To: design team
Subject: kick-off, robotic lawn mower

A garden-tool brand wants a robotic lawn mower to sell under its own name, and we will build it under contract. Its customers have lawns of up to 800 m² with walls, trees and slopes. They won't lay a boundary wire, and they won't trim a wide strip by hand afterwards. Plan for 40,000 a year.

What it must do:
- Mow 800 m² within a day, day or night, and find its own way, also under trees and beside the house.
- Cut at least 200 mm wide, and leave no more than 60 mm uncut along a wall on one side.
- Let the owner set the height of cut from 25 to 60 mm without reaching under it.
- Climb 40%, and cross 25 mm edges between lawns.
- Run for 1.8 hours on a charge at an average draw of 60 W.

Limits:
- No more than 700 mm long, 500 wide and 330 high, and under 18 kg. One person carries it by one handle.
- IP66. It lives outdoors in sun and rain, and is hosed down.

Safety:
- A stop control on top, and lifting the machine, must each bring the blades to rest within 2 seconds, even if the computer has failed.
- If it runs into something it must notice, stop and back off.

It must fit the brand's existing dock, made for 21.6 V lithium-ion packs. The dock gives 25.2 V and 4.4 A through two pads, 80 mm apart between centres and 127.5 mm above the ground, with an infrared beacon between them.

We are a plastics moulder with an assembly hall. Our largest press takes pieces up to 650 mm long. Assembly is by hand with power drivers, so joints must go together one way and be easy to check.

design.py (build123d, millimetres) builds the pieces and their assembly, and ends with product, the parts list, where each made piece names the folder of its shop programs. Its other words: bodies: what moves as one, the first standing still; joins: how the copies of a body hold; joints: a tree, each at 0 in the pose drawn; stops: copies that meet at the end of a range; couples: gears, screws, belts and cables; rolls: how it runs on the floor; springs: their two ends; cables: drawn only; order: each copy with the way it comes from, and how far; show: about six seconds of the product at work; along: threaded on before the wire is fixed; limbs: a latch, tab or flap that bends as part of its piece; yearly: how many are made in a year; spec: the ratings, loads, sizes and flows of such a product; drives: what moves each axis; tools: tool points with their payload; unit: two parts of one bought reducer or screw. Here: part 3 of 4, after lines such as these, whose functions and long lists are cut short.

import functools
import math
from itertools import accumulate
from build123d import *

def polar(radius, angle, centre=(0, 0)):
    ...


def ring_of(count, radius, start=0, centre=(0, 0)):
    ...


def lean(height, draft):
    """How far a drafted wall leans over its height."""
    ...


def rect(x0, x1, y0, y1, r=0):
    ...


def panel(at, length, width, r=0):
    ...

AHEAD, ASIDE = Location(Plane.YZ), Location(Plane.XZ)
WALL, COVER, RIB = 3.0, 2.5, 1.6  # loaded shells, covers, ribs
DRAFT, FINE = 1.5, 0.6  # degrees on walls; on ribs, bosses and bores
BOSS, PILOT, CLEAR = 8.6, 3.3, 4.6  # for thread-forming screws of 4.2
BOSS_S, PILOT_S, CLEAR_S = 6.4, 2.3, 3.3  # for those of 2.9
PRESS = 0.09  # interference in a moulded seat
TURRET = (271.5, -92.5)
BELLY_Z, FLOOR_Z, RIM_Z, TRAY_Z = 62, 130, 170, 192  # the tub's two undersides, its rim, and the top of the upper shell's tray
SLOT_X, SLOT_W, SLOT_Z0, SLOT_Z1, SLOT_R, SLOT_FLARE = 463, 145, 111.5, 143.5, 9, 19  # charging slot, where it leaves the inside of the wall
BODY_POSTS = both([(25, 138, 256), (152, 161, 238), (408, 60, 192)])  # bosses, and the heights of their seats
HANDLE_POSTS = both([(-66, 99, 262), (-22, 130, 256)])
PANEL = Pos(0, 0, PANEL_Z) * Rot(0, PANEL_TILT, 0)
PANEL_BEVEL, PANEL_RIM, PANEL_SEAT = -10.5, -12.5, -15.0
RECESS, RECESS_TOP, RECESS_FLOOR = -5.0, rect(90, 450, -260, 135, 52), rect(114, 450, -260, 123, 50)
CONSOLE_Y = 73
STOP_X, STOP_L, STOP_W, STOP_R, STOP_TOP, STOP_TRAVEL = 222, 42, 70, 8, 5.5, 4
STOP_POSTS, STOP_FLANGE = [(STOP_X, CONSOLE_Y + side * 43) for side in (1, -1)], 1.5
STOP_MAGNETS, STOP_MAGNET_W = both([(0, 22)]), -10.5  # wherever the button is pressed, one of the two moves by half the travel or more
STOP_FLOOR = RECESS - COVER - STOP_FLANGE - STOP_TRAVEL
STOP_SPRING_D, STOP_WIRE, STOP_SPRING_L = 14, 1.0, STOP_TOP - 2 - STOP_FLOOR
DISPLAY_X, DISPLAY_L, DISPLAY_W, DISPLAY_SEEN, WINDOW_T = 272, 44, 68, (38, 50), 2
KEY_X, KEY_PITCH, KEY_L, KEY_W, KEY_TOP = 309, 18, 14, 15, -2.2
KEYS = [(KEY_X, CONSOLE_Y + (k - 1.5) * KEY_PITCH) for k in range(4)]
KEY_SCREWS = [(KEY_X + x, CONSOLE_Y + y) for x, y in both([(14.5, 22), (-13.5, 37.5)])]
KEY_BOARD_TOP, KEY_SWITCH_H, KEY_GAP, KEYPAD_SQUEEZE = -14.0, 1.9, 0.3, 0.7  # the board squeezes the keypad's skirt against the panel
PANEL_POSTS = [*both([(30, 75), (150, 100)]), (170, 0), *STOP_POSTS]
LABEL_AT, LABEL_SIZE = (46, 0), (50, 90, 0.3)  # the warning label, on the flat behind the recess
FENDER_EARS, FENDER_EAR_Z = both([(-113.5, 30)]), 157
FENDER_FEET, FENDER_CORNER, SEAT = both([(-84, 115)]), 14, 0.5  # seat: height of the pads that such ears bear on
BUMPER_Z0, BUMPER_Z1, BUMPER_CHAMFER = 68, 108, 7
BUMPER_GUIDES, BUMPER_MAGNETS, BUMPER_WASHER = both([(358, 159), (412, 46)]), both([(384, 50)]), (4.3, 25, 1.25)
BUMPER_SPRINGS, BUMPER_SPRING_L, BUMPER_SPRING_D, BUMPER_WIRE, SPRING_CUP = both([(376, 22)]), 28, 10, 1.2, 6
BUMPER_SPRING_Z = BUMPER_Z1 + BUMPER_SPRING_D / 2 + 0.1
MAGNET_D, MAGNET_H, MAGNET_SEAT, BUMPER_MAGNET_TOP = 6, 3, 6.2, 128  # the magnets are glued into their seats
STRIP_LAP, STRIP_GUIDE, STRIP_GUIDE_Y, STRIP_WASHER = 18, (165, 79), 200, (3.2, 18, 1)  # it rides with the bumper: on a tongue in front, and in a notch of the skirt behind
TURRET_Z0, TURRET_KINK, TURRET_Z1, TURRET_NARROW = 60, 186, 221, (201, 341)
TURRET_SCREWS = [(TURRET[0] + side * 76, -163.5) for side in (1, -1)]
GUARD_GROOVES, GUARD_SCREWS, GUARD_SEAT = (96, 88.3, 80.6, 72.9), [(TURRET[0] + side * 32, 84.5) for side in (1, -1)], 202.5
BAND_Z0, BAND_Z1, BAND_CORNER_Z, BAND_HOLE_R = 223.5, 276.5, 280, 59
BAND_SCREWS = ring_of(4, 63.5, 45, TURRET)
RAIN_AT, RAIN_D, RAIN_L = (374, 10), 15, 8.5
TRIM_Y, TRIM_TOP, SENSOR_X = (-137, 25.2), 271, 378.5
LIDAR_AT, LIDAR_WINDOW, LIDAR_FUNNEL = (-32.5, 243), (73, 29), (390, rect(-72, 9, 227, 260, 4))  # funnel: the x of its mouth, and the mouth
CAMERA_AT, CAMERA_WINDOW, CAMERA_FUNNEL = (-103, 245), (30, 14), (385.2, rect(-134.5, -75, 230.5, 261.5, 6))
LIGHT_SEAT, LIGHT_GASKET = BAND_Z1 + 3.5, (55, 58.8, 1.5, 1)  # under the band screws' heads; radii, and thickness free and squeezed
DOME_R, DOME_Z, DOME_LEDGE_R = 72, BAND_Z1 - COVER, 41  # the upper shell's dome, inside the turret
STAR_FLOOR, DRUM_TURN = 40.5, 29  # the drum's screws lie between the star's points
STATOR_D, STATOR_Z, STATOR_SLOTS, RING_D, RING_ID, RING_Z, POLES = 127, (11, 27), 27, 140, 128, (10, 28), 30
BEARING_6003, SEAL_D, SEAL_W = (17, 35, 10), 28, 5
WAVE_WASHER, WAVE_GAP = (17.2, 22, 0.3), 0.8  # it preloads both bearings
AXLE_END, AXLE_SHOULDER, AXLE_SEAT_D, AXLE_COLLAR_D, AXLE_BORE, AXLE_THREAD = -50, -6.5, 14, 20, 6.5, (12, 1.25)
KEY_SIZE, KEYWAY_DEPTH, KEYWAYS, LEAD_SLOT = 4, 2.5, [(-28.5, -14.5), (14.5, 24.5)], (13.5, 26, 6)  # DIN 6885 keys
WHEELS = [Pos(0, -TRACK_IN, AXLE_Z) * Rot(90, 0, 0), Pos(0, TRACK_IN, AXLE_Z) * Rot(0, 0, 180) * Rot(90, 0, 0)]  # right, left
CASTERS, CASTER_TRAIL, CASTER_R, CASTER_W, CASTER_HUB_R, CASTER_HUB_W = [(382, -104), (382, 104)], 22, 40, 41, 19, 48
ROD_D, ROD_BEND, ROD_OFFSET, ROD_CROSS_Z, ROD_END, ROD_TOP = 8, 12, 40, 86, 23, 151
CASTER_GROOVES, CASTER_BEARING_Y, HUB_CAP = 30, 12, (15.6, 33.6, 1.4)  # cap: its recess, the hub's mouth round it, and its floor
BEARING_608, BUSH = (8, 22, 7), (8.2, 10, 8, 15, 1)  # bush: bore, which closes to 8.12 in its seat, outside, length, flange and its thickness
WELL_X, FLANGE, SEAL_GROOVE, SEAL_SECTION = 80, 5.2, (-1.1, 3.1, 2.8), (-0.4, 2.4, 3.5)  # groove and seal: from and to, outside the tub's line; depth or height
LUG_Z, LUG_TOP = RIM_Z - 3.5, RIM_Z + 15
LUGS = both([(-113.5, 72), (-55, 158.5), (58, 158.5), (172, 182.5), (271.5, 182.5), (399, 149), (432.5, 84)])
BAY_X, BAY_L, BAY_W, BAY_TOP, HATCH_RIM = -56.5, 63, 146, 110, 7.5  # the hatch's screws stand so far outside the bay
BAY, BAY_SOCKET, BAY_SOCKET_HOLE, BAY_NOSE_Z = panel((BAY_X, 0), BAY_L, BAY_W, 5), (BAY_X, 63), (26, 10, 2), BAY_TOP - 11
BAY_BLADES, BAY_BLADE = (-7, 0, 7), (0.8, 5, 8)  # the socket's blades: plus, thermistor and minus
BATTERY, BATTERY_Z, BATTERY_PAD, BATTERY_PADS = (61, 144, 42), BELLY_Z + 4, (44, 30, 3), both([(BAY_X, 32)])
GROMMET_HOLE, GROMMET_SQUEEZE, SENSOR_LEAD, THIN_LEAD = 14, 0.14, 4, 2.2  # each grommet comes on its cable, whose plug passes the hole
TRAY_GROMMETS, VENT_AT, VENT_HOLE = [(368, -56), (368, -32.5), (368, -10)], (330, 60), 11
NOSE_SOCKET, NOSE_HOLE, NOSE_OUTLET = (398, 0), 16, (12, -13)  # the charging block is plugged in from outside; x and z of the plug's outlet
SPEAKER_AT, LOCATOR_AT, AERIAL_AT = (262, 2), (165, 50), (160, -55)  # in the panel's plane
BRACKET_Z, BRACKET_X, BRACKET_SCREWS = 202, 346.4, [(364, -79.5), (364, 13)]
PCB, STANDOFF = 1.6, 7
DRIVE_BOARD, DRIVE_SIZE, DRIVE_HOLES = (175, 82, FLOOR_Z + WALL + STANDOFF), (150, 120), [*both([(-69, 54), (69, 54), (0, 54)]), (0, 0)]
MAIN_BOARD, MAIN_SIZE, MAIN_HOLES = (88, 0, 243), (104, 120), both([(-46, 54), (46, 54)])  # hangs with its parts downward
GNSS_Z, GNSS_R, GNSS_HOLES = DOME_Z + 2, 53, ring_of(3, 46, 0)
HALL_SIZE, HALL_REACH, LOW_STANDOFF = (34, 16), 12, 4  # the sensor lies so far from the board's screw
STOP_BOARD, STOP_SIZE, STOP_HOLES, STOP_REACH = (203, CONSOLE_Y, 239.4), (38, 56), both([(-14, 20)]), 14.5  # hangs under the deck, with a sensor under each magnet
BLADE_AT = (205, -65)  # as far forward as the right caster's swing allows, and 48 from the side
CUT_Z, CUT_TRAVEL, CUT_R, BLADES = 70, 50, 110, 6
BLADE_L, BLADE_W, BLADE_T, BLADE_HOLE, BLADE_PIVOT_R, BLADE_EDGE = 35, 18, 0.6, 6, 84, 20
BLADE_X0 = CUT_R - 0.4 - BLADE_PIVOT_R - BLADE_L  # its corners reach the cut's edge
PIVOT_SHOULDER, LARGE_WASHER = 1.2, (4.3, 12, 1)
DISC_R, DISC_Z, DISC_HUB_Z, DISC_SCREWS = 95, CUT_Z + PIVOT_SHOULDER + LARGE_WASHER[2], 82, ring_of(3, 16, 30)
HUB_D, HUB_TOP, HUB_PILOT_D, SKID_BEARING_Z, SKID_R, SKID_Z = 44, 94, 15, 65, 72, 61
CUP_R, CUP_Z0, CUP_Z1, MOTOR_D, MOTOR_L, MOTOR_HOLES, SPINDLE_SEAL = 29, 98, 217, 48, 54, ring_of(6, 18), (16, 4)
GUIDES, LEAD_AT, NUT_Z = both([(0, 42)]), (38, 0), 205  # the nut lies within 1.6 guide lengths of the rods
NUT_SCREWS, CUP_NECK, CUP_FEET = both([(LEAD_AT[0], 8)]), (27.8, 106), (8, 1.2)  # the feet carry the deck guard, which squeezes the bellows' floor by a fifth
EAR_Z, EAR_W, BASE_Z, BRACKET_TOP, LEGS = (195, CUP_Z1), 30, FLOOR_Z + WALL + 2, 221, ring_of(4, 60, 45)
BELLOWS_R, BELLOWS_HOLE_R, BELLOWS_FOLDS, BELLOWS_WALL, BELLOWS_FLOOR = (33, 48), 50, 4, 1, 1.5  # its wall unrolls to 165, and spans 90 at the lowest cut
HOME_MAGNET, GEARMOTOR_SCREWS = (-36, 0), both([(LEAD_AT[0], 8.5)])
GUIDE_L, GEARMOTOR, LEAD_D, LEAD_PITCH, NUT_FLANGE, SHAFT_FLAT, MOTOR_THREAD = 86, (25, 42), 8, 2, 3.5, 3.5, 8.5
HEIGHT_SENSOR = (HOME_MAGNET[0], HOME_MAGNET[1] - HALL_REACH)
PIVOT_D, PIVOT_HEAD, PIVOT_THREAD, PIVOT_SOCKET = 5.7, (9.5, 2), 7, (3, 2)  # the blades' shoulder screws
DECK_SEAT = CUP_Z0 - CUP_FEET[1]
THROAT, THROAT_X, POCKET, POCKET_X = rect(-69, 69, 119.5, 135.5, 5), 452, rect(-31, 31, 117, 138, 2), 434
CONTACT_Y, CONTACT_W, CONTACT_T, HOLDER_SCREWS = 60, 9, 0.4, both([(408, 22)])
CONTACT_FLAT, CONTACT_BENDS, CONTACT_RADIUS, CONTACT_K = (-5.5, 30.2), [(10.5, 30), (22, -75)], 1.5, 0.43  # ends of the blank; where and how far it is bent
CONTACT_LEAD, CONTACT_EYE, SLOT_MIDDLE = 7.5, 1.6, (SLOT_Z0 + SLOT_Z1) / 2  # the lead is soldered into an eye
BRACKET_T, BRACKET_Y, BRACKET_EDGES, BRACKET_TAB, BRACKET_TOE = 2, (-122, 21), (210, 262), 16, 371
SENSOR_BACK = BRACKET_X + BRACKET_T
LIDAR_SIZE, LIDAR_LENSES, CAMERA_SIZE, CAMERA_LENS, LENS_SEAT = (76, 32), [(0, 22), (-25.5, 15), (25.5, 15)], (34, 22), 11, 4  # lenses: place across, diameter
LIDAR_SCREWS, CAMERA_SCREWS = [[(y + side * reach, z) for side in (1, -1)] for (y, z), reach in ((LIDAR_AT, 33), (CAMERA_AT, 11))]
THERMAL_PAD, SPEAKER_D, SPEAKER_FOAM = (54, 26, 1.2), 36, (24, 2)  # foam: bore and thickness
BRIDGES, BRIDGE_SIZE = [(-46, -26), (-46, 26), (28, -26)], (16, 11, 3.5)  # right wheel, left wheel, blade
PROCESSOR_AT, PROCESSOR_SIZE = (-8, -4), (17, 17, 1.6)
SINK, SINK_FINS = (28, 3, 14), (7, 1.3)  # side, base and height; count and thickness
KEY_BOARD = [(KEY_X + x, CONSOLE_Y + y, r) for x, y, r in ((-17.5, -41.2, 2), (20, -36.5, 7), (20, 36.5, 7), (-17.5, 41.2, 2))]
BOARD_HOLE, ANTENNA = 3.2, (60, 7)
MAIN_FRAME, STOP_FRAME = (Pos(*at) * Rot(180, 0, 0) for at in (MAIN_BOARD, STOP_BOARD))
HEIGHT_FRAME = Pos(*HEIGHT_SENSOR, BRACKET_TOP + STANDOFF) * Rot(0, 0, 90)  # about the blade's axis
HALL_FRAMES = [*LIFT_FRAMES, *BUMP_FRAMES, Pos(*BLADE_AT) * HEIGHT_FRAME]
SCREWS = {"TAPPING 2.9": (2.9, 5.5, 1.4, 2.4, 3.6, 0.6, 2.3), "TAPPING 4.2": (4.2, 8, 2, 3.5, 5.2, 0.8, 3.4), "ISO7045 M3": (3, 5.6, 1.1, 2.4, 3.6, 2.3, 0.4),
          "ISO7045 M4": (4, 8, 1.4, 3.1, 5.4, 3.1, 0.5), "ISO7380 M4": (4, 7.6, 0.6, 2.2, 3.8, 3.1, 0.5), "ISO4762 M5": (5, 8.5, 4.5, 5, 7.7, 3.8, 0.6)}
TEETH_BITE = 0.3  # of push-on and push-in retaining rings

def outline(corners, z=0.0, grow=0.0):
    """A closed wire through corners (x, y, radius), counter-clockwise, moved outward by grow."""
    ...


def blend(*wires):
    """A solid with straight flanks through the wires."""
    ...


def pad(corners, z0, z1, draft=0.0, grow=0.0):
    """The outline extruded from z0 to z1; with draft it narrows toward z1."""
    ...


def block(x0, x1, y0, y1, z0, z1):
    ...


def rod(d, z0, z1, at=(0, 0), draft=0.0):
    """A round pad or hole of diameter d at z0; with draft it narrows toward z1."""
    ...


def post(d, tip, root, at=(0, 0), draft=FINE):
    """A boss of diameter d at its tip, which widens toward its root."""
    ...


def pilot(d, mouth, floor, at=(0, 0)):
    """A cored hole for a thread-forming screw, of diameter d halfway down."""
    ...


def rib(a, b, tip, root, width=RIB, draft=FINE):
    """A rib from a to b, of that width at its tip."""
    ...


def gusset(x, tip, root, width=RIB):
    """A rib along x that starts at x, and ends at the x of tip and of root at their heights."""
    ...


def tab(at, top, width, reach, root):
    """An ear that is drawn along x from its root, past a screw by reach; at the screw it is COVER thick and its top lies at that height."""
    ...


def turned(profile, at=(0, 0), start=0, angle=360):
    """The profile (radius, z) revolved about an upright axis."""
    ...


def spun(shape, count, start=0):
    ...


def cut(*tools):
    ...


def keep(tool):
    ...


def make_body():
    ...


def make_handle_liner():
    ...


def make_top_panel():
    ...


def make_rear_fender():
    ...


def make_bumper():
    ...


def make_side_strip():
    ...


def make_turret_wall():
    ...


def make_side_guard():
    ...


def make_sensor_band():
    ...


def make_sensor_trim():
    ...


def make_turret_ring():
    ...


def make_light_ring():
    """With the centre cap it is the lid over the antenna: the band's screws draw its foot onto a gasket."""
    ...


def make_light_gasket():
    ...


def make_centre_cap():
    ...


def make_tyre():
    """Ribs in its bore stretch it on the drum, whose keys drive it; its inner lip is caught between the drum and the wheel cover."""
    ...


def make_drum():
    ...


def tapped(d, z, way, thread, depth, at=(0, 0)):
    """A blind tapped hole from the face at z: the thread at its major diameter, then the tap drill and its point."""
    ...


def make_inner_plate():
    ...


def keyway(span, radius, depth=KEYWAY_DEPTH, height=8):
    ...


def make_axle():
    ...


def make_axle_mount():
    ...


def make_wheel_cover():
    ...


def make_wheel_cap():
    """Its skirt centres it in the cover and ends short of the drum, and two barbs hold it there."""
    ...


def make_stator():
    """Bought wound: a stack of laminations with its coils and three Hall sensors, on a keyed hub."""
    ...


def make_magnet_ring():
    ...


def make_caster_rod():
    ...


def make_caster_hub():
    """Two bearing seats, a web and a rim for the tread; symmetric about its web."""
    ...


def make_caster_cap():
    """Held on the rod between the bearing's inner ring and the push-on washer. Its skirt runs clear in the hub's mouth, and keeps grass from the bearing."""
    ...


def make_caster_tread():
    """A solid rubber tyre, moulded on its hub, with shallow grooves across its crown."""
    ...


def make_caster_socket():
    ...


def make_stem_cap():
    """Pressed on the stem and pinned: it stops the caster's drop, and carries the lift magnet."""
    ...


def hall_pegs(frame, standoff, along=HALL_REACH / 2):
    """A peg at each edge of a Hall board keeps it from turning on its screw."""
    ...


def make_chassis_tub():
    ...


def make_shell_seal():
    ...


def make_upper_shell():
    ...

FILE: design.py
# ================================================================ Charging
def make_charging_holder():
    mouth, middle = rect(-SLOT_W / 2, SLOT_W / 2, SLOT_Z0, SLOT_Z1, SLOT_R), SLOT_MIDDLE
    with BuildPart() as part:
        add(AHEAD * blend(outline(THROAT, THROAT_X - 2, 2), outline(mouth, 463, -0.35), outline(mouth, 472, -0.2)))
        add(AHEAD * pad(POCKET, 461, POCKET_X - 2, DRAFT, 2.2))
        add([tab(at, FLOOR_Z - SEAT, 13, -6, POCKET_X - 1) for at in HOLDER_SCREWS])
        add([AHEAD * post(BOSS_S, THROAT_X - 9, THROAT_X - 1, (side * CONTACT_Y, middle)) for side in (1, -1)])
        cut(AHEAD * blend(outline(THROAT, THROAT_X), outline(mouth, 464, -2.3), outline(mouth, 473, -1.5)), AHEAD * pad(POCKET, 470, POCKET_X, DRAFT, 0.4))
        keep(rod(1400, 100, 150, (469.6 - 700, 0)))  # flush with the nose
        cut(*[AHEAD * pilot(PILOT_S, THROAT_X + 1, THROAT_X - 7.5, (side * CONTACT_Y, middle)) for side in (1, -1)], *[AHEAD * rod(3, THROAT_X + 1, THROAT_X - 3, (side * (CONTACT_Y - CONTACT_LEAD), middle)) for side in (1, -1)],
            AHEAD * rod(4, POCKET_X + 1, POCKET_X - 3, (0, middle - 4)), *[rod(CLEAR_S, FLOOR_Z - 4, FLOOR_Z + 1, at) for at in HOLDER_SCREWS])
    return part.part


def make_charging_contact():
    """A leaf spring: a foot with its screw hole, an arm that rises, and a turned-down nose that presses on the holder and slides there."""
    at, angle, x, under_side, top_side = Vector(CONTACT_FLAT[0], 0), 0, CONTACT_FLAT[0], [], []
    way = lambda turn: Vector(*polar(1, angle + turn))
    with BuildPart() as part:
        with BuildSketch(Plane.XZ):
            with BuildLine():
                Line(at, at + way(90) * CONTACT_T)
                for line, turn in [*CONTACT_BENDS, (CONTACT_FLAT[1], 0)]:
                    allowance = math.radians(abs(turn)) * (CONTACT_RADIUS + CONTACT_K * CONTACT_T)
                    end = at + way(0) * (line - allowance / 2 - x)
                    for lift in (0, CONTACT_T):
                        Line(at + way(90) * lift, end + way(90) * lift)
                    at, x = end, line + allowance / 2
                    if turn:
                        centre = end + way(90) * (CONTACT_RADIUS + CONTACT_T if turn > 0 else -CONTACT_RADIUS)
                        swung = lambda p, part_way: centre + (p - centre).rotate(Axis.Z, turn * part_way)
                        for lift in (0, CONTACT_T):
                            ThreePointArc(*(swung(end + way(90) * lift, f) for f in (0, 0.5, 1)))
                        at, angle = swung(end, 1), angle + turn
                Line(at, at + way(90) * CONTACT_T)
            make_face()
        extrude(amount=CONTACT_W / 2, both=True)
        cut(rod(CLEAR_S, -1, 1), rod(CONTACT_EYE, -1, 1, (CONTACT_LEAD, 0)))
    return part.part


# ================================================================ Cutting module
def make_blade():
    x0, land = BLADE_X0, 0.05
    with BuildPart() as part:
        with BuildSketch():
            with Locations((x0 + BLADE_L / 2, 0)):
                RectangleRounded(BLADE_L, BLADE_W, 0.6)
            Circle(BLADE_HOLE / 2, mode=Mode.SUBTRACT)
        extrude(amount=BLADE_T)
        run = 1 / math.tan(math.radians(BLADE_EDGE))
        cut(*[AHEAD * pad([(side * (BLADE_W / 2 + land * run), 0), (side * (BLADE_W / 2 + 1), 1), (side * (BLADE_W / 2 - (1 - land) * run), 1)][::side], x0 - 1, x0 + BLADE_L + 1) for side in (1, -1)])
    return part.part


def make_blade_screw():
    """Its shoulder clamps a washer against the disc's insert, and leaves the blade free to swing."""
    (head, high), shoulder, (across, deep) = PIVOT_HEAD, PIVOT_SHOULDER, PIVOT_SOCKET
    with BuildPart() as part:
        with BuildSketch(Plane.XZ):
            Polygon((0, -high), (head / 2 - 0.5, -high), (head / 2, 0.5 - high), (head / 2, 0), (PIVOT_D / 2, 0), (PIVOT_D / 2, shoulder), (1.8, shoulder), (1.8, shoulder + 0.7), (2, shoulder + 0.9),
                    (2, shoulder + PIVOT_THREAD), (0, shoulder + PIVOT_THREAD), align=None)
        revolve()
        with BuildSketch(Plane.XY.offset(-high)):
            RegularPolygon(across / 2, 6, major_radius=False)
        extrude(amount=deep, mode=Mode.SUBTRACT)
    return part.part


def make_blade_disc():
    pivots = ring_of(BLADES, BLADE_PIVOT_R)
    with BuildPart() as part:
        with BuildSketch(Plane.XZ):
            Polygon((HUB_PILOT_D / 2 + 0.1, DISC_HUB_Z - WALL), (34, DISC_HUB_Z - WALL), (55, DISC_Z), (DISC_R, DISC_Z), (DISC_R - 0.2, DISC_Z + 8), (DISC_R - 2.2, DISC_Z + 8), (DISC_R - 2.5, DISC_Z + WALL),
                    (55.6, DISC_Z + WALL), (34.6, DISC_HUB_Z), (HUB_PILOT_D / 2 + 0.1, DISC_HUB_Z), align=None)
        revolve()
        add([post(10.5, DISC_Z + 9.5, DISC_Z + 1, at) for at in pivots] + spun(rib((45, 0), (DISC_R - 1.5, 0), DISC_Z + 7, DISC_Z + 2.5, 2) - turned([(0, 60), (55, 60), (55, DISC_Z + 1), (34, DISC_HUB_Z - 2), (0, DISC_HUB_Z - 2)]), BLADES, 30))
        cut(*[rod(5, DISC_Z - 1, DISC_Z + 7.5, at) for at in pivots], *[rod(4.5, DISC_HUB_Z - 5, DISC_HUB_Z + 1, at) for at in DISC_SCREWS])
    return part.part


def hub_profile():
    """Radius and z along the disc hub, from the skid plate's journal up."""
    journal, spigot, top = BEARING_608[0] / 2, HUB_PILOT_D / 2, SKID_BEARING_Z + BEARING_608[2]
    return [(journal - 0.4, SKID_BEARING_Z + 0.2), (journal, SKID_BEARING_Z + 0.6), (journal, top), (6, top), (6, DISC_HUB_Z - 3.5), (spigot - 0.5, DISC_HUB_Z - 3.5), (spigot, DISC_HUB_Z - 3), (spigot, DISC_HUB_Z),
            (HUB_D / 2, DISC_HUB_Z), (HUB_D / 2, DISC_HUB_Z + 6), (10, DISC_HUB_Z + 6), (10, HUB_TOP - 0.5), (9.5, HUB_TOP)]


def make_disc_hub():
    profile = hub_profile()
    with BuildPart() as part:
        with BuildSketch(Plane.XZ):
            Polygon(*profile, (4, HUB_TOP), (4, DISC_HUB_Z), (0, DISC_HUB_Z), (0, profile[0][1]), align=None)
        revolve()
        cut(tapped(4, profile[0][1], 1, 8, 11), AHEAD * rod(4, 0, 12, (0, HUB_TOP - 3)), *[rod(4, DISC_HUB_Z - 1, HUB_TOP, at) for at in DISC_SCREWS])
    return part.part


def make_skid_plate():
    seat, top = (BEARING_608[1] - PRESS) / 2, SKID_BEARING_Z + BEARING_608[2]
    with BuildPart() as part:
        with BuildSketch(Plane.XZ):
            Polygon((seat + 0.6, SKID_Z), (SKID_R - 12, SKID_Z), (SKID_R, SKID_Z + 3.5), (SKID_R - 0.1, SKID_Z + 5.8), (SKID_R - 12.4, SKID_Z + COVER), (seat + 3, SKID_Z + COVER), (seat + 2.6, top + 2),
                    (seat - 2, top + 2), (seat - 2.1, top), (seat, top), (seat, SKID_BEARING_Z - 2), (seat + 0.4, SKID_BEARING_Z - 2.5), align=None)
        revolve()
        add(spun(gusset(seat + 1.5, (seat + 3, top - 2), (48, SKID_Z + 2)), BLADES))
    return part.part


def cup_radius(z):
    return CUP_R + lean(z - CUP_Z0, FINE)


def make_motor_cup():
    floor, seal, (z0, z1), (neck, shoulder) = CUP_Z0 + WALL, SPINDLE_SEAL[0] / 2, EAR_Z, CUP_NECK
    with BuildPart() as part:
        with BuildSketch(Plane.XZ):
            Polygon((5, CUP_Z0 - 3), (seal + 2.3, CUP_Z0 - 3), (seal + 2.5, CUP_Z0), (neck - 0.6, CUP_Z0), (neck, CUP_Z0 + 0.6), (neck + 0.1, shoulder), (cup_radius(shoulder), shoulder), (cup_radius(z1), z1),
                    (cup_radius(z1) - COVER, z1), (cup_radius(shoulder) - COVER, shoulder + COVER), (MOTOR_D / 2 + 0.7, shoulder + COVER), (MOTOR_D / 2 + 0.1, floor), (seal, floor), (seal, floor - SPINDLE_SEAL[1]), (5.1, floor - SPINDLE_SEAL[1]), align=None)
        revolve()
        wall = cup_radius(z1) - 1.6
        add([post(BUSH[1] + 4.6, z0, z1, at) for at in GUIDES] + [post(CUP_FEET[0], DECK_SEAT, CUP_Z0 + 1, at) for at in MOTOR_HOLES])
        for _, y in GUIDES:  # each ear is a box, open below, that takes the moment of a blow on the disc or the guard
            side, half = math.copysign(1, y), EAR_W / 2 - COVER / 2
            add([rib((x, side * math.sqrt(wall ** 2 - x ** 2)), (x, y), z0, z1, COVER) for x in (-half, half)] + [rib((0, side * wall), (0, y), z0, z1, 2), rib((-EAR_W / 2, y), (EAR_W / 2, y), z0, z1, COVER)])
            add(pad(rect(-half, half, *sorted((side * 20, y))), z1 - COVER, z1) - rod(2 * wall, z0, z1))
        tray = rect(wall - 6, LEAD_AT[0] + 6.5, -11.8, 11.8, 1.5)  # for the lead screw's nut
        add(pad(tray, z1, NUT_Z - WALL, DRAFT, 2) - rod(2 * wall, z0, z1))
        cut(pad(tray, z1 + 1, NUT_Z, DRAFT) - post(2 * cup_radius(z1), z1 + 1, NUT_Z))
        add([post(5.4, NUT_Z - 9, NUT_Z - 1, at) for at in NUT_SCREWS])
        add([post(MAGNET_D + 4, z1 - 5, z1, HOME_MAGNET), rib((-wall, 0), (HOME_MAGNET[0] + 3.5, 0), z1 - 5, z1, 2.6)])
        cut(*[rod(BUSH[1] - PRESS, *span, at) for at in GUIDES for span in ((z0 - 1, z0 + BUSH[2]), (z1 + 1, z1 - BUSH[2]))], *[rod(9, z1, z0, at, FINE) for at in GUIDES],
            rod(10.2, z0, z1, LEAD_AT), *[pilot(PILOT_S, NUT_Z + 1, NUT_Z - 10, at) for at in NUT_SCREWS],
            rod(MAGNET_SEAT, z1 - MAGNET_H, z1 + 1, HOME_MAGNET), *[rod(4.5, DECK_SEAT - 1, floor + 1, at, FINE) for at in MOTOR_HOLES])
    return part.part


def bellows_wall(side):
    """The bellows' outer (1) or inner (-1) face, as a line in radius and z: from its floor under the cup, through the U folds, to its rim on the tub's floor."""
    t, hole, seat = BELLOWS_WALL / 2, SPINDLE_SEAL[0] / 2 + 3, FLOOR_Z + WALL
    z0, z1, rim = CUP_Z0 - t, BASE_Z - 0.8, BELLOWS_HOLE_R + 4.5
    bend, thick = (z1 - z0) / (4 * BELLOWS_FOLDS), CUP_Z0 - BELLOWS_FLOOR
    points, edges = [(hole, thick), (CUP_NECK[0] - 1, thick), (CUP_NECK[0] + 1, z0 - t)] if side > 0 else [(hole, CUP_Z0)], []
    lines = lambda corners: Wire.make_polygon([(r, 0, z) for r, z in corners], close=False).edges()
    for k in range(2 * BELLOWS_FOLDS):
        way = (1, -1)[k % 2]
        r, z, radius = BELLOWS_R[way > 0] - way * bend, z0 + (2 * k + 1) * bend, bend + side * way * t
        edges += [*lines([*points, (r, z - radius)]), Edge.make_three_point_arc((r, 0, z - radius), (r + way * radius, 0, z), (r, 0, z + radius))]
        points = [(r, z + radius)]
    edge = [(BELLOWS_HOLE_R, seat), (rim, seat)] if side > 0 else [(BELLOWS_HOLE_R, BASE_Z + 0.4)]
    return Wire([*edges, *lines([*points, (BELLOWS_HOLE_R - 1, z1 - side * t), *edge, (rim, BASE_Z + 0.4)])])


def bellows_holes():
    return [rod(0.96 * CUP_FEET[0], CUP_Z0 - BELLOWS_FLOOR, CUP_Z0, at) for at in MOTOR_HOLES]


def make_bellows():
    outer, inner = bellows_wall(1), bellows_wall(-1)
    with BuildPart() as part:
        revolve(Face(Wire([*outer.edges(), *inner.edges(), Edge.make_line(outer @ 0, inner @ 0)])))
        cut(*bellows_holes())
    return part.part


def make_guide_base():
    """Clamps the bellows' flange, and holds the feet of the rods and of the lead screw."""
    top = EAR_Z[0] - BUSH[4] - CUT_TRAVEL
    with BuildPart() as part:
        add(turned([(CUP_R + 3, BASE_Z), (55, BASE_Z), (54.9, BASE_Z + WALL), (CUP_R + 3.1, BASE_Z + WALL)]))
        add([rod(17, BASE_Z, BASE_Z + WALL, at, DRAFT) for at in LEGS] + [post(ROD_D + 5, top, BASE_Z + 1, at) for at in GUIDES] + [post(10, top - 1, BASE_Z + 1, LEAD_AT)])
        cut(*[rod(ROD_D - PRESS, BRACKET_TOP + 2 - GUIDE_L, top + 1, at) for at in GUIDES], rod(5.2, BASE_Z + 2, top, LEAD_AT), *[rod(CLEAR, BASE_Z - 1, top, at) for at in LEGS])
    return part.part


def make_guide_rod():
    with BuildPart() as part:
        with BuildSketch():
            Circle(ROD_D / 2)
        extrude(amount=GUIDE_L)
        chamfer(part.edges().filter_by(GeomType.CIRCLE), 0.5)
    return part.part


def make_guide_bracket():
    """A roof on four hollow legs; it holds the heads of the rods, the height motor and the height sensor."""
    roof, foot, sensor = BRACKET_TOP - WALL, BASE_Z + WALL, HEIGHT_SENSOR
    with BuildPart() as part:
        add(pad(rect(-53, 53, -53, 53, 10.5), BRACKET_TOP, roof, DRAFT))
        add([post(14, foot, roof + 1, at, 1) for at in LEGS] + [post(ROD_D + 5, BRACKET_TOP + 4, roof + 1, at) for at in GUIDES])
        add([post(BOSS_S, BRACKET_TOP + STANDOFF, roof + 1, sensor), *hall_pegs(HEIGHT_FRAME, STANDOFF, -HALL_REACH / 2)])
        cut(*[post(9.4, foot + COVER, BRACKET_TOP + 1, at, 1) for at in LEGS], *[rod(CLEAR, foot - 1, foot + 4, at) for at in LEGS], *[rod(ROD_D + 0.1, roof - 5, BRACKET_TOP + 2.2, at) for at in GUIDES],
            rod(2 * CUP_R - 6, roof - 1, BRACKET_TOP + 1), rod(8.6, roof - 1, BRACKET_TOP + 1, LEAD_AT), *[rod(3.3, roof - 1, BRACKET_TOP + 1, at) for at in GEARMOTOR_SCREWS],
            pilot(PILOT_S, BRACKET_TOP + STANDOFF + 1, BRACKET_TOP - 0.5, sensor))
    return part.part


# ================================================================ Console, in the panel's plane
def make_stop_button():
    cap, face = panel((0, 0), STOP_L, STOP_W, STOP_R), RECESS - COVER
    with BuildPart() as part:
        add(blend(outline(cap, face), outline(cap, STOP_TOP - 2, -0.25), outline(cap, STOP_TOP, -2.2)))
        add(pad(cap, face - STOP_FLANGE, face, DRAFT, STOP_FLANGE))
        cut(blend(outline(cap, face - 2, -1.8), outline(cap, STOP_TOP - 3, -2.1), outline(cap, STOP_TOP - 2, -3.1)))
        add([post(MAGNET_D + 3, STOP_MAGNET_W, STOP_TOP - 1, at) for at in STOP_MAGNETS])
        add(post(STOP_SPRING_D - 2 * STOP_WIRE - 0.6, STOP_TOP - 6, STOP_TOP - 1) - rod(STOP_SPRING_D - 2 * STOP_WIRE - 3, STOP_TOP - 7, STOP_TOP - 2, draft=FINE))  # centres the spring
        cut(*[hole for at in STOP_MAGNETS for hole in (rod(MAGNET_SEAT, STOP_MAGNET_W - 1, STOP_MAGNET_W + MAGNET_H, at), rod(MAGNET_D - 1, STOP_MAGNET_W, STOP_TOP - 2, at, FINE))])
    return part.part


def make_stop_base():
    """Pressed on two posts of the panel, it holds the spring, and the button lands on it all round. It lies outside the sealed shell: rain runs out of its slots and off the deck."""
    ears, slot = [(x - STOP_X, y - CONSOLE_Y) for x, y in STOP_POSTS], MAGNET_D / 2 + 3
    with BuildPart() as part:
        add(pad(panel((0, 0), STOP_L, STOP_W, STOP_R), PANEL_SEAT, STOP_FLOOR, DRAFT, STOP_FLANGE))
        add([pad(panel((x, y - math.copysign(2, y)), BOSS_S + 5, BOSS_S + 9, 5), PANEL_SEAT, STOP_FLOOR, DRAFT) for x, y in ears])
        add(post(STOP_SPRING_D + 3.4, STOP_FLOOR + 2, STOP_FLOOR - 1) - post(STOP_SPRING_D + 0.4, STOP_FLOOR - 2, STOP_FLOOR + 3))
        cut(*[post(BOSS_S - PRESS, PANEL_SEAT, STOP_FLOOR + 1, at) for at in ears])
        cut(*[pad([(-slot, y - slot, 5), (slot, y - slot, 3), (slot, y - 2), (STOP_L, y - 2), (STOP_L, y + 2), (slot, y + 2), (slot, y + slot, 3), (-slot, y + slot, 5)], PANEL_SEAT - 1, STOP_FLOOR + 1, -DRAFT) for _, y in STOP_MAGNETS])
    return part.part


def make_keypad():
    mat, face = panel((KEY_X, CONSOLE_Y), KEY_L + 6, len(KEYS) * KEY_PITCH + 2, 2), RECESS - COVER
    with BuildPart() as part:
        add(pad(mat, KEY_BOARD_TOP - KEYPAD_SQUEEZE, face, DRAFT))
        cut(pad(mat, KEY_BOARD_TOP - 1, face - 1, DRAFT, -1.4))
        add([pad(panel(at, KEY_L, KEY_W, 3), face - 0.5, KEY_TOP, 3) for at in KEYS])
        add([post(4, KEY_BOARD_TOP + KEY_SWITCH_H + KEY_GAP, face - 0.5, at, 3) for at in KEYS])
    return part.part


def make_display_window():
    with BuildPart() as part:
        with BuildSketch():
            RectangleRounded(DISPLAY_L, DISPLAY_W, 6)
        extrude(amount=WINDOW_T)
    return part.part


# ================================================================ Sensors and boards
def bracket_outline(bottom):
    """The bracket from the front, as y and z, with its two feet hanging down to bottom."""
    (y0, y1), (z0, z1), half = BRACKET_Y, BRACKET_EDGES, BRACKET_TAB / 2
    (_, a), (_, b) = BRACKET_SCREWS
    return [(y0, z0, 3), (a - half, z0, 1.5), (a - half, bottom, 3), (a + half, bottom, 3), (a + half, z0, 1.5), (b - half, z0, 1.5), (b - half, bottom, 3), (y1, bottom, 3), (y1, z1, 3), (y0, z1, 3)]


def make_sensor_bracket():
    x, z, t = BRACKET_X, BRACKET_Z, BRACKET_T
    with BuildPart() as part:
        add(ASIDE * pad([(x, BRACKET_EDGES[1] + 1), (x, z, 2 * t), (BRACKET_TOE, z), (BRACKET_TOE, z + t), (x + t, z + t, t), (x + t, BRACKET_EDGES[1] + 1)], -30, 130))
        keep(AHEAD * pad(bracket_outline(z - 10), x - 1, BRACKET_TOE + 1))
        cut(block(BRACKET_TOE - 4, BRACKET_TOE + 1, -130, 30, z - 1, z + 3).cut(*[pad(rect(x, BRACKET_TOE, y - BRACKET_TAB / 2, y + BRACKET_TAB / 2, 3), z - 1, z + 3) for _, y in BRACKET_SCREWS]))
        cut(*[rod(3.4, z - 1, z + 3, at) for at in BRACKET_SCREWS], *[AHEAD * rod(3.4, x - 1, x + 3, at) for at in LIDAR_SCREWS + CAMERA_SCREWS])
    return part.part


def make_heat_sink():
    (side, base, height), (count, fin) = SINK, SINK_FINS
    with BuildPart() as part:
        with BuildSketch(Plane.YZ):
            Rectangle(side, base, align=(Align.CENTER, Align.MIN))
            with GridLocations((side - fin) / (count - 1), 0, count, 1):
                Rectangle(fin, height, align=(Align.CENTER, Align.MIN))
        extrude(amount=side / 2, both=True)
    return part.part


def bare_board(corners, holes):
    with BuildPart() as part:
        add(pad(corners, 0, PCB))
        cut(*[rod(BOARD_HOLE, -1, PCB + 1, at) for at in holes])
    return part.part


def make_drive_board():
    return bare_board(panel((0, 0), *DRIVE_SIZE, 3), DRIVE_HOLES)


def make_main_board():
    return bare_board(panel((0, 0), *MAIN_SIZE, 3), MAIN_HOLES)


def make_key_board():
    return bare_board(KEY_BOARD, KEY_SCREWS)


def make_hall_board():
    return bare_board(panel((0, 0), *HALL_SIZE, 2), [(0, 0)])


def make_stop_board():
    return bare_board(panel((0, 0), *STOP_SIZE, 2), STOP_HOLES)


def make_positioning_board():
    with BuildPart() as part:
        with BuildSketch():
            Circle(GNSS_R)
            with Locations(GNSS_HOLES):
                Circle(BOARD_HOLE / 2, mode=Mode.SUBTRACT)
        extrude(amount=PCB)
    return part.part


# ================================================================ Springs and foam
def sleeve(bore, outside, length):
    with BuildPart() as part:
        with BuildSketch():
            Circle(outside / 2)
            Circle(bore / 2, mode=Mode.SUBTRACT)
        extrude(amount=length)
    return part.part


def slab(length, width, height, r=1):
    with BuildPart() as part:
        with BuildSketch():
            RectangleRounded(length, width, r)
        extrude(amount=height)
    return part.part


def make_bumper_spring():
    return sleeve(BUMPER_SPRING_D - 2 * BUMPER_WIRE, BUMPER_SPRING_D, BUMPER_SPRING_L)


def make_stop_spring():
    return sleeve(STOP_SPRING_D - 2 * STOP_WIRE, STOP_SPRING_D, STOP_SPRING_L)


def make_battery_pad():
    return slab(*BATTERY_PAD, 3)


def make_speaker_foam():
    return sleeve(SPEAKER_FOAM[0], SPEAKER_D, SPEAKER_FOAM[1])


# ================================================================ Bought units
def lathed(*profile):
    with BuildPart() as part:
        with BuildSketch(Plane.XZ):
            Polygon(*profile, align=None)
        revolve()
    return part.part


def make_battery():
    """Twelve 18650 cells, two layers of three by two, with their protection board in a ribbed case."""
    length, width, height = BATTERY
    with BuildPart() as part:
        add(pad(panel((0, 0), length, width, 5), 0, height))
        cut(*[block(side * length / 2 - 1, side * length / 2 + 1, y - 8, y + 8, 4, height - 4) for side in (1, -1) for y in range(-50, 51, 20)])
        cut(pad(panel((0, BAY_SOCKET[1]), *BAY_SOCKET_HOLE), height + 1, height - 10, 4, -0.4))  # well for the socket's nose
        cut(*[pad(panel((x, BAY_SOCKET[1]), *BAY_BLADE[:2]), BAY_NOSE_Z - BATTERY_Z - BAY_BLADE[2] - 1, height) for x in BAY_BLADES])  # its spring contacts grip the blades
    return part.part


def make_battery_contact():
    with BuildPart() as part:
        add(pad(panel((0, 0), *BAY_BLADE[:2]), -BAY_BLADE[2], 0))
        chamfer(part.edges().filter_by(Axis.Y).group_by(Axis.Z)[0], 0.3)
    return part.part


def make_battery_socket():
    """Snapped into the bay's roof from below. The pack, led by the bay's walls, mates with it as it is pushed home."""
    hole, roof = panel(BAY_SOCKET, *BAY_SOCKET_HOLE), BAY_TOP + WALL
    with BuildPart() as part:
        add([pad(hole, BAY_TOP - 1.5, BAY_TOP, grow=2), pad(hole, BAY_TOP, roof), pad(hole, roof, roof + 2, 20, 0.4), pad(hole, BAY_TOP - 1.5, BAY_NOSE_Z, 4, -1)])
        cut(pad(hole, BAY_TOP - 0.5, roof + 3, grow=-1))
        add(pad(hole, BAY_TOP - 1, roof + 6, grow=-1.8))
    return part.part


def make_blade_motor():
    r, z = MOTOR_D / 2, CUP_Z0 + WALL
    with BuildPart() as part:
        add(turned([(4.2, z), (r, z), (r, z + 8), (r - 0.5, z + 8), (r - 0.5, z + MOTOR_L - 8), (r, z + MOTOR_L - 8), (r, z + MOTOR_L - 1), (r - 1, z + MOTOR_L), (0, z + MOTOR_L), (0, z + MOTOR_L - 4),
                    (4.2, z + MOTOR_L - 4), (4.2, z + MOTOR_L - 12), (13.5, z + MOTOR_L - 12), (13.5, z + 10), (4.2, z + 10)]))
        cut(*[rod(4, z - 1, z + MOTOR_THREAD, at) for at in MOTOR_HOLES])
    return part.part


def make_blade_rotor():
    z = CUP_Z0 + WALL
    with BuildPart() as part:
        add(turned([(0, DISC_HUB_Z), (3.6, DISC_HUB_Z), (4, DISC_HUB_Z + 0.4), (4, z + 10.2), (13, z + 10.2), (13, z + MOTOR_L - 12.2), (4, z + MOTOR_L - 12.2), (4, z + MOTOR_L - 5), (0, z + MOTOR_L - 5)]))
        cut(block(SHAFT_FLAT, 5, -4, 4, HUB_TOP - 5.3, HUB_TOP - 0.2))  # the flat stops short of the tip, so a slack set screw still carries the disc
    return part.part


def make_height_motor():
    (d, length), z = GEARMOTOR, BRACKET_TOP
    with BuildPart() as part:
        add(turned([(2.1, z - 2.5), (3.5, z - 2.5), (3.5, z), (d / 2, z), (d / 2, z + 19), (d / 2 - 0.3, z + 19), (d / 2 - 0.3, z + length - 4), (d / 2 - 2, z + length - 4), (d / 2 - 2, z + length), (0, z + length), (0, z + 8), (2.1, z + 8)], LEAD_AT))
        cut(*[rod(3, z - 1, z + 5, at) for at in GEARMOTOR_SCREWS])
    return part.part


def make_height_shaft():
    """The gearmotor's output, with a flat."""
    with BuildPart() as part:
        add(rod(4, BRACKET_TOP - 11, BRACKET_TOP + 7.8))
        cut(block(1.5, 3, -2, 2, BRACKET_TOP - 12, BRACKET_TOP - 2.6))
    return part.part


def make_lead_screw():
    r, foot = LEAD_D / 2, EAR_Z[0] - BUSH[4] - CUT_TRAVEL - 0.9
    with BuildPart() as part:
        add(turned([(0, BASE_Z + 2.5), (2.5, BASE_Z + 2.5), (2.5, foot), (r, foot), (r, BRACKET_TOP - 2.7), (0, BRACKET_TOP - 2.7)]))
        cut(make_height_shaft())
    return part.part


def make_lead_nut():
    with BuildPart() as part:
        add([rod(10, NUT_Z - 10.5, NUT_Z, LEAD_AT), pad(panel(LEAD_AT, 11, 22, 3), NUT_Z, NUT_Z + NUT_FLANGE)])
        cut(rod(LEAD_D + 0.1, NUT_Z - 12, NUT_Z + 5, LEAD_AT), *[rod(CLEAR_S, NUT_Z, NUT_Z + 5, at) for at in NUT_SCREWS])
    return part.part


def lens_seat(d, at):
    return AHEAD * turned([(0, SENSOR_X - LENS_SEAT), (d / 2, SENSOR_X - LENS_SEAT), (d / 2, SENSOR_X - 1.5), (d / 2 + 1.8, SENSOR_X + 0.1), (0, SENSOR_X + 0.1)], at)

def make_lens(d):
    with BuildPart() as part:
        with BuildSketch(Plane.XZ):
            with BuildLine():
                Polyline((0, LENS_SEAT - 0.4), (0, 0), (d / 2, 0), (d / 2, 1.5))
                TangentArc((0, LENS_SEAT - 0.4), (d / 2, 1.5), tangent=(1, 0))
            make_face()
        revolve()
    return part.part


def make_lidar():
    y, z = LIDAR_AT
    with BuildPart() as part:
        add(AHEAD * pad(panel(LIDAR_AT, *LIDAR_SIZE, 3), SENSOR_BACK + 1, SENSOR_X))
        add([AHEAD * rod(8, SENSOR_BACK, SENSOR_BACK + 2, at) for at in LIDAR_SCREWS])
        cut(*[lens_seat(d, (y + across, z)) for across, d in LIDAR_LENSES], *[AHEAD * rod(3, SENSOR_BACK - 1, SENSOR_BACK + 6, at) for at in LIDAR_SCREWS])
        cut(*[AHEAD * pad(panel((y + side * (17.5 + 2.4 * k), z + up * 12), 1.2, 4), SENSOR_X - 0.6, SENSOR_X + 1) for side in (1, -1) for up in (1, -1) for k in range(8)])
    return part.part


def make_camera():
    with BuildPart() as part:
        add(AHEAD * pad(panel(CAMERA_AT, *CAMERA_SIZE, 3), SENSOR_BACK, SENSOR_X))
        cut(lens_seat(CAMERA_LENS, CAMERA_AT), *[AHEAD * rod(3, SENSOR_BACK - 1, SENSOR_BACK + 6, at) for at in CAMERA_SCREWS])
    return part.part


def make_rain_sensor():
    with BuildPart() as part:
        add(turned([(0, -RAIN_L), (RAIN_D / 2 - 2.6, -RAIN_L), (RAIN_D / 2 - 2.6, 0), (RAIN_D / 2, 0), (RAIN_D / 2 - 0.6, 1.2), (RAIN_D / 2 - 2, 1.2), (RAIN_D / 2 - 2.6, 0.5), (0, 0.5)]))
        add([rod(2.5, 0, 1.8, (0, side * 2.5)) for side in (1, -1)])
    return part.part


def make_dock_receiver():
    with BuildPart() as part:
        add(AHEAD * pad(POCKET, POCKET_X, POCKET_X + 14, grow=-0.5))
        cut(*[AHEAD * rod(12, POCKET_X + 14.1, POCKET_X + 9, (side * 9, SLOT_MIDDLE), 25) for side in (1, -1)])
    return part.part


def make_antenna():
    d, height = ANTENNA
    with BuildPart() as part:
        add([rod(d, 0, height / 2), pad(panel((0, 0), 0.65 * d, 0.65 * d, 4), 0, height)])
    return part.part


def make_speaker():
    r = SPEAKER_D / 2
    return lathed((0, -1.5), (5, -2.5), (r - 5, -0.5), (r - 5, 0), (r, 0), (r, -3), (10, -6), (10, -10), (0, -10))


def make_grommet(bore):
    hole, half = GROMMET_HOLE / 2 + GROMMET_SQUEEZE * (GROMMET_HOLE - bore) / 2, WALL / 2
    return lathed((bore / 2, -half - 1.6), (hole - 0.8, -half - 1.6), (hole + 0.3, -half), (hole, -half), (hole, half), (hole + 2, half), (hole + 1.4, half + 1.8), (bore / 2, half + 1.8))


def make_nose_socket():
    hole = NOSE_HOLE / 2
    return lathed((0, -7.5), (5.2, -7.5), (5.9, -5.5), (5.5, -5.5), (5.5, -2.5), (10, -2.5), (10, 0), (hole, 0), (hole, WALL), (hole + 0.4, WALL), (hole - 0.4, WALL + 2), (hole - 1.2, WALL + 2),
                  (hole - 1.2, -1), (5.5, -1), (5.5, 8), (0, 8))


def make_nose_plug():
    reach, z = NOSE_OUTLET
    with BuildPart() as part:
        add(turned([(0, z - 5), (6, z - 5), (7, z - 4), (7, -2.5), (5.9, -2.5), (5.5, -3.5), (5.5, -5.5), (5.95, -5.5), (5.95, -7.5), (0, -7.5)]))
        add(AHEAD * rod(9, 0, reach, (0, z)))
    return part.part


def make_vent():
    hole = VENT_HOLE / 2
    return lathed((0, -5), (7, -5), (8, -4), (8, 0), (hole, 0), (hole, WALL), (hole + 0.4, WALL), (hole - 0.4, WALL + 2), (hole - 1.2, WALL + 2), (hole - 1.2, -2), (0, -2))


# ================================================================ Standard parts
@functools.cache
def make_screw(kind, length):
    d, head, side, height, crown, tip, taper = SCREWS[kind]
    return lathed((0, -length), (tip / 2, -length), (d / 2, taper - length), (d / 2, 0), (head / 2, 0), (head / 2, side), (crown / 2, height), (0, height))


def make_mount_screw():
    """With its washer rolled on."""
    with BuildPart() as part:
        add([Pos(0, 0, 1) * make_screw("ISO4762 M5", 12), rod(10, 0, 1)])
    return part.part


def make_set_screw(length):
    return lathed((0, -length), (1.55, -length), (2, 0.5 - length), (2, 0), (0, 0))


def make_nut():
    with BuildPart() as part:
        with BuildSketch():
            RegularPolygon(9, 6, major_radius=False)
        extrude(amount=10.8)
        add(turned([(0, 10), (8.45, 10), (8.45, 12.6), (7.2, 14.4), (0, 14.4)]))  # holds the nylon insert
        cut(rod(AXLE_THREAD[0], -1, 15))
    return part.part


def make_rings(size, between):
    """A ball bearing's inner and outer ring."""
    bore, outside, width = size
    return sleeve(bore, between, width), sleeve(between + 0.2, outside, width)


def make_o_ring(bore, cord):
    with BuildPart() as part:
        Torus((bore + cord) / 2, cord / 2)
    return part.part


def make_lip_seal(bore, outside, width):
    a, b = bore / 2, outside / 2
    return lathed((a, width * 0.7), (a + 0.8, 0), (b, 0), (b, width), (b - 1.2, width), (b - 1.2, 1.2), (a + 1.8, 1.2), (a + 1.4, width * 0.8))


def make_key(span):
    with BuildPart() as part:
        add(keyway(span, KEYWAY_DEPTH, height=KEY_SIZE))
    return part.part


def make_bush():
    bore, outside, length, flange, thick = BUSH
    return lathed((bore / 2, -length), (outside / 2 - 0.3, -length), (outside / 2, 0.5 - length), (outside / 2, 0), (flange / 2, 0), (flange / 2, thick), (bore / 2, thick))


def make_collar():
    with BuildPart() as part:
        add(sleeve(ROD_D + 0.02, 2 * ROD_D, ROD_D))
        cut(AHEAD * rod(4, 0, 2 * ROD_D, (0, ROD_D / 2)))
    return part.part


def make_wave_washer():
    """Three waves, a little higher than its gap."""
    bore, outside, t = WAVE_WASHER
    rise = lambda angle: (WAVE_GAP + 0.2 - t) * (1 + math.cos(math.radians(3 * angle))) / 2 - 0.1
    section = lambda angle: Rot(0, 0, angle) * ASIDE * outline(rect(bore / 2, outside / 2, rise(angle), rise(angle) + t))
    with BuildPart() as part:
        add(spun(blend(*map(section, range(0, 121, 15))), 3))
    return part.part


def make_push_on():
    teeth = (ROD_D - TEETH_BITE) / 2
    return lathed((teeth, 0.9), (5.2, 0), (6, 0), (7.5, 0.9), (7.5, 1.3), (5.9, 0.3), (5.3, 0.3), (teeth, 1.3))


def make_push_in():
    teeth = (BEARING_608[1] + TEETH_BITE) / 2
    with BuildPart() as part:
        add(turned([(8.4, 0), (10.1, 0), (teeth, 0.8), (teeth, 1.2), (10, 0.3), (8.4, 0.3)]))
        cut(*spun(block(9.4, teeth + 1, -3.2, 3.2, -1, 2), 6))
    return part.part


def make_magnet():
    return lathed((0, 0), (MAGNET_D / 2, 0), (MAGNET_D / 2, MAGNET_H), (0, MAGNET_H))


def make_insert():
    return lathed((2, -6), (2.5, -6), (2.5, 0), (2, 0))


# ================================================================ Assembly
def down(at, z):
    """The place of a screw that is driven downward, with its head on the face at z."""
    return Pos(at[0], at[1], z)


def up(at, z):
    return Pos(at[0], at[1], z) * Rot(180, 0, 0)


BLADE, SPIRE, FORWARD = Pos(*BLADE_AT), Pos(*TURRET), Rot(0, 90, 0)
DRUMS = [wheel * Rot(0, 0, DRUM_TURN) for wheel in WHEELS]
STEMS = [Pos(*at) for at in CASTERS]
ROLLERS = [Pos(x - CASTER_TRAIL, y, CASTER_R) * Rot(90, 0, 0) for x, y in CASTERS]
PIVOTS = [BLADE * Rot(0, 0, 360 * k / BLADES) * Pos(BLADE_PIVOT_R, 0, CUT_Z) for k in range(BLADES)]
STOP = PANEL * Pos(STOP_X, CONSOLE_Y)
CONTACTS = [Pos(THROAT_X, side * CONTACT_Y, SLOT_MIDDLE) * Rot(-90 * side, 0, 0) * FORWARD for side in (-1, 1)]
WHEEL_BEARINGS = [wheel * Pos(0, 0, z) for wheel in WHEELS for z in (STATOR_Z[0] - BEARING_6003[2], STATOR_Z[1])]
CASTER_BEARINGS = [roller * turn * Pos(0, 0, CASTER_BEARING_Y) for roller in ROLLERS for turn in (Rot(0, 0, 0), Rot(180, 0, 0))]
CHIPS = [Pos(*DRIVE_BOARD) * Pos(*at, PCB) for at in BRIDGES]
PROCESSOR = MAIN_FRAME * Pos(*PROCESSOR_AT, PCB)
SPEAKER = PANEL * Pos(*SPEAKER_AT, PANEL_SEAT - WALL)
GUIDE_SEAT = BUMPER_Z1 - COVER - 0.3

if __name__ == "__main__":
    axle, stator, magnet_ring, drum, plate, mount = make_axle(), make_stator(), make_magnet_ring(), make_drum(), make_inner_plate(), make_axle_mount()
    tyre, cover, cap, caster_rod, hub, tread = make_tyre(), make_wheel_cover(), make_wheel_cap(), make_caster_rod(), make_caster_hub(), make_caster_tread()
    wheel_inner, wheel_outer = make_rings(BEARING_6003, 22.8)
    small_inner, small_outer = make_rings(BEARING_608, 12.5)
    socket, stem_cap, bush, collar, push_on, magnet = make_caster_socket(), make_stem_cap(), make_bush(), make_collar(), make_push_on(), make_magnet()
    blade, blade_screw, insert, guide_rod, contact, sink = make_blade(), make_blade_screw(), make_insert(), make_guide_rod(), make_charging_contact(), make_heat_sink()
    hall_board, grommet, bumper_spring, battery_pad, nut, washer = make_hall_board(), make_grommet(SENSOR_LEAD), make_bumper_spring(), make_battery_pad(), make_nut(), sleeve(*LARGE_WASHER)
    short, small, medium, long = make_screw("TAPPING 2.9", 8), make_screw("TAPPING 2.9", 9.5), make_screw("TAPPING 4.2", 13), make_screw("TAPPING 4.2", 16)
    m3, m4, m5 = make_screw("ISO7045 M3", 6), make_screw("ISO7045 M4", 10), make_mount_screw()
    caster_cap, wave_washer = make_caster_cap(), make_wave_washer()
    assembly = Compound(children=[
        make_chassis_tub(),  # Chassis tub-1
        Pos(0, 0, RIM_Z - SEAL_GROOVE[2]) * make_shell_seal(),  # Shell seal-1
        make_upper_shell(),  # Upper shell-1
        *[up(at, LUG_Z) * long for at in LUGS],  # Lug screw
        make_battery_socket(),  # Battery socket-1
        *[Pos(BAY_SOCKET[0] + x, BAY_SOCKET[1], BAY_NOSE_Z) * make_battery_contact() for x in BAY_BLADES],  # Battery contact
        Pos(*NOSE_SOCKET, FLOOR_Z) * make_nose_socket(),  # Nose socket-1
        Pos(*NOSE_SOCKET, FLOOR_Z) * make_nose_plug(),  # Nose plug-1
        *[Pos(*at, TRAY_Z - WALL / 2) * grommet for at in TRAY_GROMMETS[:2]],  # Sensor grommet
        Pos(*TRAY_GROMMETS[2], TRAY_Z - WALL / 2) * make_grommet(THIN_LEAD),  # Rain grommet-1
        Pos(*VENT_AT, FLOOR_Z) * make_vent(),  # Vent-1
        make_body(),  # Body-1
        *[up(at, at[2] - WALL) * medium for at in BODY_POSTS],  # Body screw
        make_handle_liner(),  # Handle liner-1
        *[up(at, at[2] - COVER) * medium for at in HANDLE_POSTS],  # Handle screw
        PANEL * make_top_panel(),  # Top panel-1
        *[PANEL * up(at, PANEL_SEAT - WALL) * small for at in PANEL_POSTS],  # Panel screw
        make_rear_fender(),  # Rear fender-1
        *[up(at, z - COVER) * small for places, z in ((FENDER_EARS, FENDER_EAR_Z), (FENDER_FEET, BELLY_Z - SEAT)) for at in places],  # Fender screw
        make_side_strip(),  # Side strip-1
        ASIDE * Pos(*STRIP_GUIDE, -STRIP_GUIDE_Y) * sleeve(*STRIP_WASHER),  # Strip washer-1
        ASIDE * Pos(*STRIP_GUIDE, STRIP_WASHER[2] - STRIP_GUIDE_Y) * small,  # Strip screw-1
        make_bumper(),  # Bumper-1
        *[Pos(*at, BUMPER_SPRING_Z) * FORWARD * bumper_spring for at in BUMPER_SPRINGS],  # Bumper spring
        *[Pos(*at, BUMPER_MAGNET_TOP - MAGNET_H) * magnet for at in BUMPER_MAGNETS],  # Bumper magnet
        *[up(at, GUIDE_SEAT) * sleeve(*BUMPER_WASHER) for at in BUMPER_GUIDES],  # Bumper washer
        *[up(at, GUIDE_SEAT - BUMPER_WASHER[2]) * medium for at in BUMPER_GUIDES],  # Bumper screw
        make_turret_wall(),  # Turret wall-1
        *[down(at, TURRET_Z1 - 0.2) * small for at in TURRET_SCREWS],  # Turret screw
        make_side_guard(),  # Side guard-1
        *[ASIDE * up(at, GUARD_SEAT - 2.2) * small for at in GUARD_SCREWS],  # Guard screw
        make_sensor_band(),  # Sensor band-1
        *[down(at, LIGHT_SEAT) * make_screw("TAPPING 2.9", 13) for at in BAND_SCREWS],  # Band screw
        make_sensor_trim(),  # Sensor trim-1
        SPIRE * make_turret_ring(),  # Turret ring-1
        SPIRE * Pos(0, 0, DOME_Z) * make_light_gasket(),  # Light gasket-1
        SPIRE * make_light_ring(),  # Light ring-1
        SPIRE * make_centre_cap(),  # Centre cap-1
        make_sensor_bracket(),  # Sensor bracket-1
        *[down(at, BRACKET_Z + BRACKET_T) * small for at in BRACKET_SCREWS],  # Bracket screw
        make_lidar(),  # Lidar-1
        AHEAD * Pos(*LIDAR_AT, SENSOR_X - LENS_SEAT) * make_lens(LIDAR_LENSES[0][1]),  # Lidar lens-1
        *[AHEAD * Pos(LIDAR_AT[0] + across, LIDAR_AT[1], SENSOR_X - LENS_SEAT) * make_lens(d) for across, d in LIDAR_LENSES[1:]],  # Lidar side lens
        AHEAD * Pos(*LIDAR_AT, SENSOR_BACK) * slab(*THERMAL_PAD),  # Thermal pad-1
        make_camera(),  # Camera-1
        AHEAD * Pos(*CAMERA_AT, SENSOR_X - LENS_SEAT) * make_lens(CAMERA_LENS),  # Camera lens-1
        *[AHEAD * up(at, BRACKET_X) * m3 for at in LIDAR_SCREWS + CAMERA_SCREWS],  # Sensor screw
        Pos(*RAIN_AT, BAND_CORNER_Z) * make_rain_sensor(),  # Rain sensor-1
        STOP * make_stop_button(),  # Stop button-1
        *[STOP * Pos(*at, STOP_MAGNET_W) * magnet for at in STOP_MAGNETS],  # Stop magnet
        STOP * Pos(0, 0, STOP_FLOOR) * make_stop_spring(),  # Stop spring-1
        STOP * make_stop_base(),  # Stop base-1
        STOP_FRAME * make_stop_board(),  # Stop board-1
        *[STOP_FRAME * down(at, PCB) * short for at in STOP_HOLES],  # Stop board screw
        PANEL * Pos(DISPLAY_X, CONSOLE_Y, RECESS - WINDOW_T) * make_display_window(),  # Display window-1
        PANEL * Pos(*LABEL_AT) * slab(*LABEL_SIZE, 3),  # Warning label-1
        PANEL * up((DISPLAY_X, CONSOLE_Y), RECESS - WINDOW_T - 2) * slab(42, 60, 3.5),  # Display-1
        PANEL * make_keypad(),  # Keypad-1
        PANEL * Pos(0, 0, KEY_BOARD_TOP - PCB) * make_key_board(),  # Key board-1
        *[PANEL * up(at, KEY_BOARD_TOP - PCB) * short for at in KEY_SCREWS],  # Key board screw
        Pos(*DRIVE_BOARD) * make_drive_board(),  # Drive board-1
        *[Pos(*DRIVE_BOARD) * down(at, PCB) * short for at in DRIVE_HOLES],  # Drive board screw
        *[chip * slab(*BRIDGE_SIZE) for chip in CHIPS],  # Bridge chip
        MAIN_FRAME * make_main_board(),  # Main board-1
        *[MAIN_FRAME * down(at, PCB) * short for at in MAIN_HOLES],  # Main board screw
        PROCESSOR * slab(*PROCESSOR_SIZE),  # Processor-1
        *[place * sink for place in [*(chip * Pos(0, 0, BRIDGE_SIZE[2]) for chip in CHIPS), PROCESSOR * Pos(0, 0, PROCESSOR_SIZE[2])]],  # Heat sink
        SPIRE * Pos(0, 0, GNSS_Z) * make_positioning_board(),  # Positioning board-1
        *[SPIRE * down(at, GNSS_Z + PCB) * short for at in GNSS_HOLES],  # Positioning screw
        SPIRE * Pos(0, 0, GNSS_Z + PCB) * make_antenna(),  # Antenna-1
        *[frame * hall_board for frame in HALL_FRAMES],  # Hall board
        *[frame * Pos(0, 0, PCB) * short for frame in HALL_FRAMES],  # Hall board screw
        SPEAKER * Pos(0, 0, -SPEAKER_FOAM[1]) * make_speaker_foam(),  # Speaker foam-1
        SPEAKER * Pos(0, 0, -SPEAKER_FOAM[1]) * make_speaker(),  # Speaker-1
        PANEL * up(LOCATOR_AT, PANEL_SEAT - WALL) * slab(34, 50, 6, 2),  # Locator battery-1
        PANEL * up(AERIAL_AT, PANEL_SEAT - WALL) * slab(20, 70, 0.5),  # Mobile antenna-1
        Pos(BAY_X, 0, BATTERY_Z) * make_battery(),  # Battery-1
